We build pump stands for coating and analysis equipment, and each stand needs a valve between the chamber and the pump.
We want a right-angle vacuum valve with KF25 ports, worked by compressed air, about 2,000 a year.

1. Two ISO 2861 KF25 ports at 90 degrees. Each port face lies 50 mm from the other port's axis.
2. It hangs on the pipework in a tight rack: at most 150 mm high from the lower port face, 65 mm wide across the plane of the ports, and 0.8 kg.
3. When open, the gas way is nowhere smaller than 300 mm².
4. It opens fully on 4 bar gauge of air, also with 1 bar across the shut valve. The supply can reach 6 bar. Our hose fittings are M5 and seal on a flat 12 mm across.
5. If the air fails it shuts by itself, then holds 2 bar gauge arriving at the lower port with the side port at atmosphere.
6. Vacuum to 1e-8 mbar, with a helium leak below 1e-9 mbar l/s. No lubricant or wear dust may reach the vacuum.
7. It survives 5 bar absolute in the line after a regulator fault. It need not stay shut then.
8. It works from 0 to 100 °C. The bare body is baked at 150 °C before use.
9. 250,000 cycles between overhauls. At overhaul every moving part and seal comes out with both ports still clamped.
10. It takes our 4 mm round magnetic cylinder switches, added later, to report open and shut.

The maker is a small machining and welding shop. It has no tool for pulling a branch out of a tube wall, and its lathe cannot plunge a closed groove into a flat face.

# The design

**1. What the brief fixes first**

Three needs pull against each other. The valve must shut without air and hold 2 bar, which asks for a strong closing force. It must open on 4 bar, which limits that force. The height and width limit the drive that settles the matter. I choose a disc (poppet) that lifts off a flat seat above the lower port, with the drive on the same axis.

**2. Lift: 16 mm**

The side port is a 25 mm bore whose lower edge is level with the seat. The raised poppet still covers part of it, so this opening is the narrowest place.
- 12 mm of lift uncovers 233 mm², which fails.
- 16 mm uncovers 332 mm². The 23 mm seat bore gives 415 mm².
- 25 mm would clear the port, but the cylinder grows by 9 mm and the bellows by about 17 mm. The valve would be 161 mm high.

**3. Keeping the drive out of the vacuum**

A sliding stem seal is shorter, but it needs grease and carries it into the vacuum. I use an edge-welded bellows in aged AM350, a stainless much like 17-4PH, 32 mm outside and 22 mm inside. It is 30 mm long when shut and 14 mm when open. The stem runs 1 mm inside the folds and limits any bowing. A notch under the base lets the bellows breathe, and helium sprayed there finds a cracked fold.

**4. Spring against air**

Two bar under the seal's 26 mm mean diameter lifts with 531 mm² × 0.2 = 106 N. The spring has 2.2 mm wire, 22 active coils and a free length of 125 mm. At about 3.56 N/mm it gives 165 N shut (78.6 mm long) and 222 N open (62.6 mm).

The cylinder bore is 39.5 mm and the stem 20 mm, so the air acts on 911 mm²: 365 N at 4 bar. Against it, when open, stand the spring at 222 N, vacuum on the bellows at 58 N, and an estimated 59 N of bellows stiffness and friction: 339 N. A 36 mm bore would give only 281 N.

The spring stands inside the hollow stem. The same spring on the piston's crown would add 60.6 mm and make the valve 196 mm high. Fewer coils would shorten it but stiffen it, and the air has little to spare.

**5. Body from thin tube**

A 40 mm square steel block bored for the same passages weighs about 0.43 kg, against 0.08 kg for the shell and bottom tube. It would take the valve to about 0.9 kg. So the body is 304 tube and turned rings, welded without filler.

A side tube cut to a saddle and welded straight to the shell gives a seam that curves in two directions. Instead the shell is milled from hollow bar with a short collar, which ends square 21.5 mm from the axis. That seam is a plain circle.

**6. Seat and poppet**

The seat is a raised flat ring, 31 mm outside, with a 1.9 mm gap to the shell. It can be lapped after welding. The 316L poppet carries a 24 × 2 FKM O-ring in an undercut groove 1.6 mm deep. The ring is squeezed by 0.4 mm, or 20%, before metal meets metal. The seal therefore leaves with the poppet.

**7. One insert, four screws**

The bellows' top ring is clamped between the body flange and the drive's base. Its 1.5 mm flange sits in a 1.4 mm recess, so the screws press on the ring. The bonnet O-ring lies in a step bored from the flange's opening, and the top ring's spigot forms the inner wall. No closed face groove is needed.

Four M2.5 screws hold the drive and the ring on the body. Air at 6 bar pushes with 547 N and the line at 5 bar absolute adds at most 575 N: 281 N a screw, or 83 MPa. Flats on the cylinder make room for the heads, which keeps the stack to 57.5 mm.

Two more M2.5 screws from below tie cylinder to base, so the spring stays captive when the insert is lifted out.

**8. Drive**

Base, piston and cylinder are 6061-T6. In steel these three would take the valve to about 1 kg. The stem runs in a PTFE-lined bush and the piston on a PTFE strip. Their play lets the poppet wander less than 0.2 mm, against 1.4 mm to the shell. A magnet ring in the piston works switches in two 4.1 mm slots, with 0.8 mm of wall left behind them.

**Making, at 2,000 a year**

- Flanges, seat ring, top ring: turned from bar. Sockets locate the tubes.
- Port tubes: turned and parted from 28 × 1.5 tube, with square ends.
- Shell: bored and milled. The outside blend follows a ball cutter.
- Poppet: turned, with the seal groove roughed on the mill and finished on the lathe.
- Bellows: pressed foil rings welded at bore and rim. Whether the shop can do this 2,000 times a year isn't shown and must be settled with it. Thin lips on poppet and top ring suit the foil.
- Base, cylinder: turned, milled, tapped, anodised. Seals get lead-ins.
- Piston: turned, hard anodised, polished.
- Spring: coiled and stress-relieved.
- Bought: O-rings, bush, guide strip, magnet, silencer, screws, lock washers.

**Assembly**

1. Weld the body, lap the seat, electropolish, leak test.
2. Weld the bellows to poppet and top ring. Fit the seat O-ring.
3. Press the bush into the base. Fit the greased drive seals and the piston.
4. Drop in the spring, press the cylinder down and fit the tie screws.
5. Screw the bellows unit to the stem with low-strength thread locker.
6. Lay the bonnet O-ring in the flange, lower the insert and tighten four screws crosswise. They draw it down the last 1.4 mm: 0.4 mm of seal squeeze and 1 mm that lifts the piston off the base, so the seat takes the spring force.
7. Fit the silencer, cycle, helium test.

**Check against the brief**

1. Ports: met, KF25, 50 mm each way.
2. Size and mass: met. 135.3 mm high over the silencer, 57.5 mm wide, about 0.57 kg (body 0.22, aluminium parts 0.21, the rest 0.14).
3. Gas way: met, 332 mm².
4. Opening on 4 bar: to be tested. The margin is 26 N, and a spring 10% strong leaves only 3 to 4 N. With 1 bar pressing on the shut poppet, the start takes less: 165 + 53 = 218 N plus friction. The unused width is my reserve for a larger bore. The M5 port and its 12 mm flat: met, with nothing to spare in height, so the base may not come out under 12 mm. Strength at 6 bar isn't shown: the walls behind the switch slots and the screws' preload must be worked out.
5. Shutting and holding 2 bar: to be tested. 165 − 106 leaves 59 N on the seal, or about 43 N with a spring 10% weak, less the drag of the drive's seals. If it leaks, a stronger spring and the larger bore are needed.
6. Vacuum and leak: to be tested with helium. No sliding or greased part is in the vacuum, so lubricant: met. Wear dust: to be tested, as the poppet strikes the steel seat. If it sheds, the shut stop must move into the drive.
7. 5 bar absolute: to be tested. Away from the side port the shell sees only 0.4 × 34.8 / (2 × 1.65) = 4 MPa, but the open bellows is estimated at about 990 MPa, close to yield, and needs a proof test, once the foil's yield at 100 °C has been set against it. The line pressure then lifts the poppet.
8. Temperature: 0 to 100 °C to be tested, with FKM O-rings throughout. Bake: met, as the bare body is all 304.
9. Cycles: to be tested. The bellows is estimated at 300,000 or more. The spring wire sees about 700 to 950 MPa of shear, and its grade must be chosen for that. Removal in the line: met. The tie screws sit behind the top ring and hold back the spring, so the drive's own seals are changed in a press.
10. Switches: the fit is met, with one slot for each end. The switching points are to be tested.

design.py (build123d, millimetres) builds the pieces and their assembly, and ends with product, the parts list, where each made piece names the folder of its shop programs. Its other words: bodies: what moves as one, the first standing still; joins: how the copies of a body hold; joints: a tree, each at 0 in the pose drawn; flexible: thin and springy; stops: copies that meet at the end of a range; springs: their two ends; order: each copy with the way it comes from, and how far; show: about six seconds of the product at work; stands: false if it is held, hung or bolted down; mounted: what a wall, door or bench holds; part_of: the larger machine; yearly: how many are made in a year; spec: the ratings, loads, sizes and flows of such a product.

FILE: design.py
"""Pneumatic KF25 angle valve with a bellows seal: air opens it, a spring shuts it."""

import math

from build123d import *


# Ports: ISO 2861 KF25 on tube 28 x 1.5
LEG = 50
KF_D, KF_RIM, KF_TAPER = 40, 3, 15
KF_RECESS_D, KF_RECESS_H = 26.2, 2.5
TUBE_D, TUBE_BORE = 28, 25
KF_H = KF_RIM + (KF_D - TUBE_D) / 2 * math.tan(math.radians(KF_TAPER))
KF_SOCKET_Z = 3.7
WELD_PLAY, SOCKET_H = 0.1, 1
EDGE = 0.3
LEAD_H, LEAD_W = 1.5, 0.5  # lead-ins for seals and bush

# Body
SHELL_D, SHELL_BORE = 38.1, 34.8
SEAT_Z, SEAT_LIP, SEAT_EDGE = 31, 2, 0.5
SEAT_D, SEAT_H, SEAT_BORE = 31, 6.5, 23  # the seat stands clear of the shell and its weld
SEAT_PILOT, SEAT_CONE = 0.5, 3  # the pilot melts into the weld
COLLAR_REACH, BLEND_R = 21.5, 2.4
STACK_D = 57.5
BONNET_Z, BONNET_H = 70, 4
NECK_D, NECK_H = 41, 3  # keeps the weld away from the bonnet seal
BONNET_SOCKET_D, BONNET_GROOVE_D, BONNET_GROOVE_H = 38.3, 42.8, 1.5
SCREWS, SCREW_CIRCLE, SCREW_START = 4, 52.6, 45
SCREW_D, SCREW_PITCH = 2.5, 0.45
SCREW_L, SCREW_HOLE = 22, 2.9  # a length that is stocked as DIN 912
HEAD_D, HEAD_H, KEY_AF, KEY_H = 4.5, 2.5, 2, 1.4
WASHER_D, WASHER_BORE, WASHER_H, WASHER_SPLIT = 4.6, 2.6, 0.6, 0.4

# Two tie screws from below hold the cylinder on the base and keep the spring captive
TIES, TIE_CIRCLE, TIE_START = 2, 45, 15
TIE_L, TIE_SINK_D, TIE_SINK_H, TIE_THREAD_L, TIE_DRILL_L = 12, 5, 5, 6, 7

# Bellows unit
STROKE = 16
POPPET_H = 4
LIP_H, LIP_GAP, LIP_ROOT = 0.4, 0.9, 29.5  # weld lips for the bellows
LIP_STEP = LIP_H + LIP_GAP
DOVETAIL_IN, DOVETAIL_MOUTH, DOVETAIL_OUT, DOVETAIL_H = 24, 27.7, 29.1, 1.6
DOVETAIL_LIP, DOVETAIL_R, DOVETAIL_SLOPE = 0.35, 0.2, 30
DOVETAIL_FLANK = DOVETAIL_LIP + (DOVETAIL_OUT - DOVETAIL_MOUTH) / 2 * math.tan(math.radians(DOVETAIL_SLOPE))
RELIEF_D, RELIEF_Z, RELIEF_L = 1, 1.3, 1.8
STUD_D, STUD_PITCH, STUD_L, STUD_NECK_D, STUD_NECK_H = 6, 1, 9, 4.6, 2  # M6
BELLOWS_D, BELLOWS_BORE = 32, 22
RING_D, RING_FLANGE_H, RING_SPIGOT_D, RING_SPIGOT_H = 46, 1.5, 37.2, 1.2
RING_BORE, RING_FLOOR = 30, 2.8

# Base
BASE_H = 12
NOTCH_W, NOTCH_H = 2, 2.7
RECESS_D, RECESS_H = 46.1, 1.4  # shallower than the top ring, so that the screws clamp it
SPIGOT_D, SPIGOT_H = 39.42, 6
SPIGOT_GROOVE_D, SPIGOT_GROOVE_W, SPIGOT_GROOVE_Z = 36.3, 2.7, 14
BOSS_D, BOSS_TOP, BOSS_BORE = 28, 22.5, 20.3
BUSH_D, BUSH_BORE, BUSH_L, BUSH_Z = 23, 20, 15, 2  # ISO 3547
STEM_GROOVE_D, STEM_GROOVE_Z, GROOVE_W = 24.3, 18, 3.3
AIR_D, AIR_DRILL, AIR_Z, AIR_THREAD_L, AIR_DEPTH = 5, 4.2, 6, 8, 14.5  # M5 port
AIR_FLAT = 0.65  # gives a face 12 square for the fitting's seal
FEED_D, FEED_R = 2, 15.4

# Cylinder
CYLINDER_D, CYLINDER_AF, CYLINDER_H, CYLINDER_EDGE, FOOT_H = 49, 44, 46, 0.8, 6
FOOT_R = 1
SENSOR_D, SENSOR_MOUTH, SENSOR_X = 4.1, 2.8, 22.6  # C-slots for round 4 mm cylinder switches
# Side, length of the mouth, depth of the bore; the long bore ends at the drill's reach
SENSOR_SLOTS = [(1, 21.5, 19), (-1, 38, 32.5)]
VENT_AF, VENT_H, VENT_CROWN_D, VENT_CROWN_R, VENT_BORE = 6, 3.2, 6.7, 1.3, 1.6
VENT_D, VENT_PITCH, VENT_L = 3, 0.5, 3  # M3
BORE_D, POCKET_D, ROOF_H = 39.5, 17.5, 3

# Piston and spring
PISTON_D, PISTON_GROOVE_D, PISTON_LAND, PISTON_GAP = 39, 35.1, 1.25, 1
BAND_H, BAND_GROOVE_W = 2.5, 2.6  # guide ring and magnet
GUIDE_D, GUIDE_BORE, GUIDE_SPLIT = 39.4, 36.4, 2
MAGNET_D, MAGNET_BORE = 38.8, 33.5
STEM_D = 19.94  # f7 with its coat; it also guides the bellows
SPRING_D, SPRING_WIRE = 16.7, 2.2

# O-rings of 70 Shore A as bore and cord
SEAT_SEAL, BONNET_SEAL = (24, 2), (37, 2)
PISTON_SEAL, STEM_SEAL, CYLINDER_SEAL = (34.5, 2.5), (20, 2.5), (36, 2)

# Heights in the shut valve, and the lengths that follow from them
SHELL_Z = SEAT_Z + SEAT_LIP
NECK_Z = BONNET_Z - NECK_H
SHELL_L = NECK_Z + SOCKET_H - SHELL_Z
COLLAR_Z = LEG - SHELL_Z
BOTTOM_TUBE_L = SEAT_Z + SOCKET_H - KF_SOCKET_Z
SIDE_TUBE_L = LEG - KF_SOCKET_Z - COLLAR_REACH
BONNET_TOP = BONNET_Z + BONNET_H
POPPET_Z = SEAT_Z + SEAT_H
BELLOWS_Z = PISTON_Z = POPPET_Z + POPPET_H
RING_H = LIP_STEP + RING_SPIGOT_H + RING_FLANGE_H
RING_Z = BONNET_TOP + RING_FLANGE_H - RING_H
BELLOWS_L = RING_Z - BELLOWS_Z
BASE_Z = BONNET_TOP + RING_FLANGE_H - RECESS_H
CYLINDER_Z = BASE_Z + BASE_H
TOP_Z = CYLINDER_Z + CYLINDER_H
STEM_L = BASE_Z + BOSS_TOP + PISTON_GAP - PISTON_Z
PISTON_GROOVE_Z = STEM_L + PISTON_LAND
GUIDE_Z = PISTON_GROOVE_Z + GROOVE_W + PISTON_LAND
MAGNET_Z = GUIDE_Z + BAND_GROOVE_W + PISTON_LAND
PISTON_L = MAGNET_Z + BAND_GROOVE_W + PISTON_LAND
BORE_H = PISTON_Z + PISTON_L + STROKE - CYLINDER_Z
SPRING_Z = PISTON_Z + STUD_L
SPRING_L = TOP_Z - ROOF_H - SPRING_Z

UP = (Align.CENTER, Align.CENTER, Align.MIN)
OUT = (Align.MIN, Align.CENTER, Align.MIN)


def boss(d, h, z=0):
    with Locations((0, 0, z)):
        Cylinder(d / 2, h, align=UP)


def bore(d, h, z=0):
    with Locations((0, 0, z)):
        Cylinder(d / 2, h, align=UP, mode=Mode.SUBTRACT)


def groove(root, w, z):
    """An outside groove down to the diameter root."""
    with Locations((0, 0, z)):
        add(tube(STACK_D, root, w), mode=Mode.SUBTRACT)


def rim(piece, d, z):
    """The round edge of diameter d at height z."""
    circles = piece.edges().filter_by(GeomType.CIRCLE)
    return circles.filter_by(lambda e: abs(e.radius - d / 2) + abs(e.arc_center.Z - z) < 0.001)


def lead_in(d, z):
    """Opens the lower mouth of a bore."""
    with Locations((0, 0, z)):
        Cone(d / 2 + LEAD_W, d / 2, LEAD_H, align=UP, mode=Mode.SUBTRACT)


def screw_places():
    return PolarLocations(SCREW_CIRCLE / 2, SCREWS, SCREW_START)


def tie_places():
    return PolarLocations(TIE_CIRCLE / 2, TIES, TIE_START)


def tube(d, inside, length):
    with BuildPart() as piece:
        boss(d, length)
        bore(inside, length)
    return piece.part


def make_kf_flange():
    with BuildPart() as flange:
        boss(KF_D, KF_RIM)
        with Locations((0, 0, KF_RIM)):
            Cone(KF_D / 2, TUBE_D / 2, KF_H - KF_RIM, align=UP)
        bore(TUBE_BORE, KF_H)
        bore(KF_RECESS_D, KF_RECESS_H)  # takes the KF25 centring ring
        bore(TUBE_D + WELD_PLAY, KF_H, KF_SOCKET_Z)
        chamfer(rim(flange, KF_D, 0) + rim(flange, KF_RECESS_D, 0), EDGE)
    return flange.part


def make_bottom_tube():
    return tube(TUBE_D, TUBE_BORE, BOTTOM_TUBE_L)


def make_side_tube():
    return tube(TUBE_D, TUBE_BORE, SIDE_TUBE_L)


def make_seat_ring():
    with BuildPart() as ring:
        boss(SHELL_D, SEAT_LIP)
        boss(SHELL_BORE - WELD_PLAY, SEAT_PILOT, SEAT_LIP)
        boss(SEAT_D, SEAT_H)
        bore(SEAT_BORE, SEAT_H)
        bore(TUBE_D + WELD_PLAY, SOCKET_H)
        with Locations((0, 0, SOCKET_H)):
            Cone(TUBE_BORE / 2, SEAT_BORE / 2, SEAT_CONE, align=UP, mode=Mode.SUBTRACT)
        chamfer(rim(ring, SHELL_D, 0), SEAT_EDGE)
        chamfer(rim(ring, SEAT_D, SEAT_H) + rim(ring, SEAT_BORE, SEAT_H), EDGE)
    return ring.part


def make_shell():
    # The collar is milled from hollow bar and not pulled, so it has no blend inside
    with BuildPart() as shell:
        Cylinder(SHELL_D / 2, SHELL_L, rotation=(0, 0, 90), align=UP)
        with BuildSketch(Plane.XZ), Locations((0, COLLAR_Z)):
            Circle(TUBE_D / 2)
        extrude(amount=COLLAR_REACH)
        fillet(shell.edges().filter_by(GeomType.BSPLINE), BLEND_R)
        bore(SHELL_BORE, SHELL_L)
        with BuildSketch(Plane.XZ), Locations((0, COLLAR_Z)):
            Circle(TUBE_BORE / 2)
        extrude(amount=COLLAR_REACH, mode=Mode.SUBTRACT)
    return shell.part


def make_bonnet_flange():
    with BuildPart() as flange:
        boss(STACK_D, BONNET_H)
        boss(NECK_D, NECK_H, -NECK_H)
        Hole(SHELL_BORE / 2)
        bore(BONNET_SOCKET_D, SOCKET_H, -NECK_H)
        bore(BONNET_GROOVE_D, BONNET_GROOVE_H, BONNET_H - BONNET_GROOVE_H)
        chamfer(rim(flange, STACK_D, 0), EDGE)
        with screw_places():
            Hole(SCREW_D / 2)
    return flange.part


def make_poppet():
    with BuildPart() as poppet:
        boss(BELLOWS_D, POPPET_H)
        groove(LIP_ROOT, LIP_GAP, POPPET_H - LIP_STEP)
        boss(STUD_D, STUD_L, POPPET_H)
        groove(STUD_NECK_D, STUD_NECK_H, POPPET_H)
        chamfer(rim(poppet, BELLOWS_D, 0), EDGE)
        chamfer(rim(poppet, STUD_D, POPPET_H + STUD_L), (STUD_D - STUD_NECK_D) / 2)
        with BuildSketch(Plane.XZ):  # a half dovetail with a round lip keeps the seat O-ring
            Polygon((DOVETAIL_IN / 2, 0), (DOVETAIL_MOUTH / 2, 0), (DOVETAIL_MOUTH / 2, DOVETAIL_LIP),
                    (DOVETAIL_OUT / 2, DOVETAIL_FLANK), (DOVETAIL_OUT / 2, DOVETAIL_H), (DOVETAIL_IN / 2, DOVETAIL_H),
                    align=None)
        revolve(axis=Axis.Z, mode=Mode.SUBTRACT)
        fillet(rim(poppet, DOVETAIL_MOUTH, 0) + rim(poppet, DOVETAIL_MOUTH, DOVETAIL_LIP), DOVETAIL_R)
        chamfer(rim(poppet, DOVETAIL_IN, 0), DOVETAIL_R)
        with Locations(Plane((BELLOWS_D / 2, 0, RELIEF_Z), z_dir=(1, 0, 0))):  # gas relief
            Hole(RELIEF_D / 2, RELIEF_L)
    return poppet.part


def make_bellows():
    return tube(BELLOWS_D, BELLOWS_BORE, BELLOWS_L)


def make_top_ring():
    with BuildPart() as ring:
        boss(BELLOWS_D, LIP_STEP)
        groove(LIP_ROOT, LIP_GAP, LIP_H)
        boss(RING_SPIGOT_D, RING_H - LIP_STEP, LIP_STEP)
        boss(RING_D, RING_FLANGE_H, RING_H - RING_FLANGE_H)
        bore(BELLOWS_BORE, RING_H)
        bore(RING_BORE, RING_H, RING_FLOOR)
        chamfer(rim(ring, RING_D, RING_H), EDGE)
    return ring.part


def make_base():
    with BuildPart() as base:
        boss(STACK_D, BASE_H)
        boss(SPIGOT_D, SPIGOT_H, BASE_H)
        groove(SPIGOT_GROOVE_D, SPIGOT_GROOVE_W, SPIGOT_GROOVE_Z)
        boss(BOSS_D, BOSS_TOP)
        bore(BOSS_BORE, BOSS_TOP)
        bore(RECESS_D, RECESS_H)
        bore(BUSH_D, BUSH_Z + BUSH_L)  # H7
        lead_in(BUSH_D, RECESS_H)
        bore(STEM_GROOVE_D, GROOVE_W, STEM_GROOVE_Z)
        chamfer(rim(base, SPIGOT_D, BASE_H + SPIGOT_H) + rim(base, BOSS_D, BOSS_TOP), EDGE)
        Box(STACK_D, NOTCH_W, NOTCH_H, align=OUT, mode=Mode.SUBTRACT)  # the bellows breathes here
        with screw_places():
            Hole(SCREW_HOLE / 2)
        with tie_places():
            Hole(SCREW_HOLE / 2)
            bore(TIE_SINK_D, TIE_SINK_H)
        with Locations(Plane((0, STACK_D / 2, AIR_Z), z_dir=(0, 1, 0))):  # M5 air port
            Box(STACK_D, STACK_D, 2 * AIR_FLAT, mode=Mode.SUBTRACT)
            Hole(AIR_D / 2, AIR_THREAD_L)
            Hole(AIR_DRILL / 2, AIR_DEPTH)
        with Locations((0, FEED_R)):  # leads the air under the piston
            bore(FEED_D, BOSS_TOP, AIR_Z)
    return base.part


def make_piston():
    with BuildPart() as piston:
        Cone(STEM_D / 2 - LEAD_W, STEM_D / 2, LEAD_H, align=UP)
        boss(STEM_D, STEM_L - LEAD_H, LEAD_H)
        boss(PISTON_D, PISTON_L - STEM_L, STEM_L)
        groove(PISTON_GROOVE_D, GROOVE_W, PISTON_GROOVE_Z)
        groove(GUIDE_BORE, BAND_GROOVE_W, GUIDE_Z)
        groove(MAGNET_BORE, BAND_GROOVE_W, MAGNET_Z)
        bore(POCKET_D, PISTON_L, STUD_L)
        bore(STUD_D, STUD_L)  # M6 for the poppet
        chamfer(rim(piston, PISTON_D, PISTON_L) + rim(piston, PISTON_D, STEM_L) + rim(piston, POCKET_D, PISTON_L), EDGE)
    return piston.part


def make_spring():
    return tube(SPRING_D, SPRING_D - 2 * SPRING_WIRE, SPRING_L)


def make_cylinder():
    with BuildPart() as cylinder:
        boss(CYLINDER_D, CYLINDER_H)
        boss(STACK_D, FOOT_H)
        chamfer(rim(cylinder, CYLINDER_D, CYLINDER_H), CYLINDER_EDGE)
        chamfer(rim(cylinder, STACK_D, FOOT_H), EDGE)
        fillet(rim(cylinder, CYLINDER_D, FOOT_H), FOOT_R)
        with BuildSketch(Plane.XY.offset(FOOT_H)):  # four flats clear the screw heads
            Circle(STACK_D / 2)
            Rectangle(CYLINDER_AF, CYLINDER_AF, rotation=SCREW_START, mode=Mode.SUBTRACT)
        extrude(amount=CYLINDER_H, mode=Mode.SUBTRACT)
        bore(BORE_D, BORE_H)
        lead_in(BORE_D, 0)
        bore(POCKET_D, CYLINDER_H - ROOF_H)
        bore(VENT_D, CYLINDER_H)
        with screw_places():
            Hole(SCREW_HOLE / 2)
        with tie_places():
            bore(SCREW_D, TIE_THREAD_L)
            bore(SCREW_D - SCREW_PITCH, TIE_DRILL_L)
        for side, length, depth in SENSOR_SLOTS:
            with Locations((side * SENSOR_X, 0, CYLINDER_H)):
                Hole(SENSOR_D / 2, depth)
            with BuildSketch(Plane.YZ.offset(side * SENSOR_X)), Locations((0, CYLINDER_H)):
                SlotOverall(2 * length, SENSOR_MOUTH, rotation=90)
            extrude(amount=side * SENSOR_D, mode=Mode.SUBTRACT)
    return cylinder.part


def make_bush():
    # Sold oversize and with a butt joint; drawn as pressed in
    with BuildPart() as bush:
        boss(BUSH_D, BUSH_L)
        bore(BUSH_BORE, BUSH_L)
        chamfer(bush.edges().filter_by(GeomType.CIRCLE), EDGE)
    return bush.part


def make_split_ring(d, inside, h, split):
    with BuildPart() as ring:
        add(tube(d, inside, h))
        Box(d, split, h, align=OUT, mode=Mode.SUBTRACT)
    return ring.part


def make_magnet():
    # A split ring, drawn closed
    return tube(MAGNET_D, MAGNET_BORE, BAND_H)


def make_o_ring(inside, cord):
    with BuildPart() as ring:
        Torus((inside + cord) / 2, cord / 2)
    return ring.part


def make_silencer():
    with BuildPart() as silencer:
        boss(VENT_CROWN_D, VENT_H)
        fillet(rim(silencer, VENT_CROWN_D, VENT_H), VENT_CROWN_R)
        chamfer(rim(silencer, VENT_CROWN_D, 0), EDGE)
        with BuildSketch():
            RegularPolygon(VENT_AF / 2, 6, major_radius=False, rotation=30)
        extrude(amount=VENT_H, mode=Mode.INTERSECT)
        boss(VENT_D, VENT_L, -VENT_L)
        Hole(VENT_BORE / 2)  # its porous filter is left open
    return silencer.part


def make_screw(length):
    with BuildPart() as screw:
        boss(HEAD_D, HEAD_H)
        boss(SCREW_D, length, -length)
        chamfer(rim(screw, HEAD_D, HEAD_H) + rim(screw, SCREW_D, -length), EDGE)
        with BuildSketch(Plane.XY.offset(HEAD_H)):
            RegularPolygon(KEY_AF / 2, 6, major_radius=False)
        extrude(amount=-KEY_H, mode=Mode.SUBTRACT)
    return screw.part


if __name__ == "__main__":
    kf_flange, screw, tie_screw = make_kf_flange(), make_screw(SCREW_L), make_screw(TIE_L)
    lock_washer = make_split_ring(WASHER_D, WASHER_BORE, WASHER_H, WASHER_SPLIT)
    on_foot = [Pos(0, 0, CYLINDER_Z + FOOT_H) * place for place in screw_places()]
    assembly = Compound(children=[
        Location((0, 0, SHELL_Z)) * make_shell(),  # Shell-1
        Location((0, 0, SEAT_Z)) * make_seat_ring(),  # Seat ring-1
        Location((0, 0, KF_SOCKET_Z)) * make_bottom_tube(),  # Bottom tube-1
        Location((0, -COLLAR_REACH, LEG), (90, 0, 0)) * make_side_tube(),  # Side tube-1
        Location((0, 0, 0)) * kf_flange,  # KF flange-1
        Location((0, -LEG, LEG), (-90, 0, 0)) * kf_flange,  # KF flange-2
        Location((0, 0, BONNET_Z)) * make_bonnet_flange(),  # Bonnet flange-1
        Location((0, 0, POPPET_Z)) * make_poppet(),  # Poppet-1
        Location((0, 0, POPPET_Z + DOVETAIL_H / 2)) * make_o_ring(*SEAT_SEAL),  # Seat O-ring-1
        Location((0, 0, BELLOWS_Z)) * make_bellows(),  # Bellows-1
        Location((0, 0, RING_Z)) * make_top_ring(),  # Top ring-1
        Location((0, 0, BONNET_TOP - BONNET_GROOVE_H / 2)) * make_o_ring(*BONNET_SEAL),  # Bonnet O-ring-1
        Location((0, 0, BASE_Z)) * make_base(),  # Base-1
        Location((0, 0, BASE_Z + BUSH_Z)) * make_bush(),  # Guide bush-1
        Location((0, 0, BASE_Z + STEM_GROOVE_Z + GROOVE_W / 2)) * make_o_ring(*STEM_SEAL),  # Stem O-ring-1
        Location((0, 0, BASE_Z + SPIGOT_GROOVE_Z + SPIGOT_GROOVE_W / 2)) * make_o_ring(*CYLINDER_SEAL),  # Cylinder O-ring-1
        Location((0, 0, PISTON_Z)) * make_piston(),  # Piston-1
        Location((0, 0, PISTON_Z + PISTON_GROOVE_Z + GROOVE_W / 2)) * make_o_ring(*PISTON_SEAL),  # Piston O-ring-1
        Location((0, 0, PISTON_Z + GUIDE_Z)) * make_split_ring(GUIDE_D, GUIDE_BORE, BAND_H, GUIDE_SPLIT),  # Guide ring-1
        Location((0, 0, PISTON_Z + MAGNET_Z)) * make_magnet(),  # Magnet ring-1
        Location((0, 0, SPRING_Z)) * make_spring(),  # Spring-1
        Location((0, 0, CYLINDER_Z)) * make_cylinder(),  # Cylinder-1
        Location((0, 0, TOP_Z)) * make_silencer(),  # Vent silencer-1
        *[Pos(0, 0, BASE_Z + TIE_SINK_H) * place * Rot(180, 0, 0) * tie_screw for place in tie_places()],  # Tie screw
        *[place * lock_washer for place in on_foot],  # Lock washer
        *[Pos(0, 0, WASHER_H) * place * screw for place in on_foot],  # Screw
    ])


def made(folder, material, finish):
    return {"folder": folder, "material": material, "finish": finish}


def thread(male, d, pitch, start, end):
    return {"threads": [{"male": male, "d": d, "pitch": pitch, "from": [0, 0, start], "to": [0, 0, end]}]}


def o_ring(inside, cord):
    return {"bought": f"ORING {inside}x{cord}", "material": "rubber FKM", "finish": "black rubber"}


def put(copies, way, travel):
    return {"put": copies, "from": way, "travel": travel}


BODY_STEEL, FITTING_STEEL, ALUMINIUM = "stainless steel 304", "stainless steel 316L", "aluminium 6061-T6"
ABOVE, BELOW, FRONT = [0, 0, 1], [0, 0, -1], [0, -1, 0]

product = {
    "name": "Pneumatic KF25 angle valve",
    "yearly": 2000,
    "pieces": {
        "Shell": made("shell", BODY_STEEL, "polished stainless"),
        "Seat ring": made("seat_ring", BODY_STEEL, "polished stainless"),
        "Bottom tube": made("bottom_tube", BODY_STEEL, "polished stainless"),
        "Side tube": made("side_tube", BODY_STEEL, "polished stainless"),
        "KF flange": made("kf_flange", BODY_STEEL, "polished stainless"),
        "Bonnet flange": made("bonnet_flange", BODY_STEEL, "polished stainless"),
        "Poppet": made("poppet", FITTING_STEEL, "stainless")
                  | thread(True, STUD_D, STUD_PITCH, POPPET_H + STUD_NECK_H, POPPET_H + STUD_L),
        "Bellows": made("bellows", "stainless steel 17-4PH", "stainless"),
        "Top ring": made("top_ring", FITTING_STEEL, "stainless"),
        "Base": made("base", ALUMINIUM, "anodised aluminium"),
        "Piston": made("piston", ALUMINIUM, "hard anodised aluminium") | thread(False, STUD_D, STUD_PITCH, 0, STUD_L),
        "Cylinder": made("cylinder", ALUMINIUM, "anodised aluminium"),
        "Spring": made("spring", "spring steel", "phosphated steel"),
        "Guide bush": {"bought": "wrapped composite bush 20 x 23 x 15", "finish": "tin-plated steel", "grams": 11.4,
                       "material": "mild steel strip with sintered bronze and PTFE lining"},
        "Seat O-ring": o_ring(*SEAT_SEAL),
        "Bonnet O-ring": o_ring(*BONNET_SEAL),
        "Stem O-ring": o_ring(*STEM_SEAL),
        "Cylinder O-ring": o_ring(*CYLINDER_SEAL),
        "Piston O-ring": o_ring(*PISTON_SEAL),
        "Guide ring": {"bought": "piston guide strip 2.5 x 1.5, cut to length", "material": "PTFE", "finish": "brown plastic",
                       "grams": 1, "flexible": True},
        "Magnet ring": {"bought": "split rubber magnet ring for cylinder switches", "material": "rubber NBR with ferrite",
                        "finish": "black rubber", "grams": 2.6},
        "Vent silencer": {"bought": "pneumatic vent silencer M3", "material": "nickel-plated brass", "finish": "nickel", "grams": 1,
                          **thread(True, VENT_D, VENT_PITCH, 0, -VENT_L)},
        "Lock washer": {"bought": "spring lock washer M2.5 for socket screws, 2.6 x 4.6 x 0.6",
                        "material": "stainless spring steel 301", "finish": "stainless", "grams": 0.05},
        "Screw": {"bought": f"ISO4762 M{SCREW_D}x{SCREW_L}", "material": BODY_STEEL, "finish": "stainless"},
        "Tie screw": {"bought": f"ISO4762 M{SCREW_D}x{TIE_L}", "material": BODY_STEEL, "finish": "stainless"},
    },
    # Only the bellows' lower end moves with the poppet
    "bodies": {"body": ["Shell-1"],
               "stem": ["Piston-1", "Piston O-ring-1", "Guide ring-1", "Magnet ring-1", "Poppet-1", "Seat O-ring-1", "Bellows-1"]},
    "joins": [
        # TIG without filler, from inside or right through the wall
        ["Side tube-1", "Shell-1", "weld"],
        ["KF flange-2", "Side tube-1", "weld"],
        ["Seat ring-1", "Shell-1", "weld"],
        ["Bottom tube-1", "Seat ring-1", "weld"],
        ["KF flange-1", "Bottom tube-1", "weld"],
        ["Bonnet flange-1", "Shell-1", "weld"],
        # Electron beam. The bellows is welded to the top ring too, which is in the other body
        ["Bellows-1", "Poppet-1", "weld"],
        ["Guide bush-1", "Base-1", "press"],
    ],
    "joints": [{"name": "lift", "type": "slide", "on": "body", "moves": "stem",
                "at": [0, 0, BASE_Z + BUSH_Z + BUSH_L / 2], "axis": ABOVE, "range": [0, STROKE]}],
    "stops": [{"joint": "lift", "at": 0, "between": ["Poppet-1", "Seat ring-1"]},
              {"joint": "lift", "at": STROKE, "between": ["Piston-1", "Cylinder-1"]}],
    "springs": [{"copy": "Spring-1", "from": ["stem", [0, 0, SPRING_Z]], "to": ["body", [0, 0, SPRING_Z + SPRING_L]]},
                {"copy": "Bellows-1", "from": ["stem", [0, 0, BELLOWS_Z]], "to": ["body", [0, 0, RING_Z]]}],
    "order": [
        {"put": ["Shell-1"]},
        put(["Side tube-1"], FRONT, 20),
        put(["KF flange-2"], FRONT, 20),
        put(["Seat ring-1"], BELOW, 20),
        put(["Bottom tube-1"], BELOW, 20),
        put(["KF flange-1"], BELOW, 20),
        put(["Bonnet flange-1"], ABOVE, 20),
        {"group": "insert", "steps": [
            {"put": ["Base-1"]},
            put(["Guide bush-1"], BELOW, 30),
            put(["Stem O-ring-1", "Cylinder O-ring-1"], ABOVE, 25),  # the actuator's O-rings, stem and bore are greased
            put(["Piston-1"], ABOVE, 65),
            put(["Piston O-ring-1", "Guide ring-1", "Magnet ring-1"], ABOVE, 15),
            put(["Spring-1"], ABOVE, 65),
            put(["Cylinder-1"], ABOVE, 55),  # a press holds it against the spring until the tie screws are in
            put([f"Tie screw-{n + 1}" for n in range(TIES)], BELOW, 50),
            {"group": "bellows unit", "steps": [
                {"put": ["Poppet-1"]},
                put(["Bellows-1"], ABOVE, 30),
                put(["Top ring-1"], ABOVE, 20),
                put(["Seat O-ring-1"], BELOW, 15),
            ]},
            put(["@bellows unit"], BELOW, 40),  # screwed against the stem's end, with low-strength thread locker
        ]},
        put(["Bonnet O-ring-1"], ABOVE, 15),
        put(["@insert"], ABOVE, 55),
        put([f"Lock washer-{n + 1}" for n in range(SCREWS)], ABOVE, 45),
        put([f"Screw-{n + 1}" for n in range(SCREWS)], ABOVE, 65),
        put(["Vent silencer-1"], ABOVE, 15),
    ],
    "show": [{"move": {"lift": lift}, "seconds": 1.5} for lift in (STROKE, 0, STROKE, 0)],
    "stands": False,  # clamped into the line by both flanges
    "mounted": ["KF flange-1", "KF flange-2"],
    "part_of": "vacuum line",
    "spec": {
        "size": [STACK_D, LEG + STACK_D / 2, TOP_Z + VENT_H],
        "mates": [["KF flange-1", "KF25 flange", [0, 0, 0], BELOW],
                  ["KF flange-2", "KF25 flange", [0, -LEG, LEG], FRONT],
                  ["Base-1", "M5"]],
        "vacuum": ["Shell-1", "Seat ring-1", "Bottom tube-1", "Side tube-1", "KF flange-1", "KF flange-2",
                   "Bonnet flange-1", "Poppet-1", "Bellows-1", "Top ring-1", "Seat O-ring-1", "Bonnet O-ring-1"],
        "mbar": 1e-8, "range_c": [0, 100],
        "bar": 6,  # actuator air
        "bake_c": 150,  # body only
        "loads": [{"in": "Cylinder-1", "bar": 6}, {"in": "Shell-1", "bar": 5}],  # for strength; it shuts on 2 bar
        # On 4 bar of air, against 1 bar across the seat
        "work": [{"drive": "lift", "by": "fluid", "out": "lift", "travel": STROKE, "newtons": 60, "rated": 365}],
        "flows": [{"of": "gas", "bar": 2, "in": [0, KF_H - LEG, LEG], "out": [0, 0, KF_H],
                   "open": {"lift": STROKE}, "shut": {"lift": 0}, "bore": 22},
                  {"of": "air", "bar": 6, "in": [0, STACK_D / 2 - AIR_D, BASE_Z + AIR_Z],
                   "out": [0, FEED_R, CYLINDER_Z + SPIGOT_H + FEED_D], "bore": FEED_D}],
    },
}
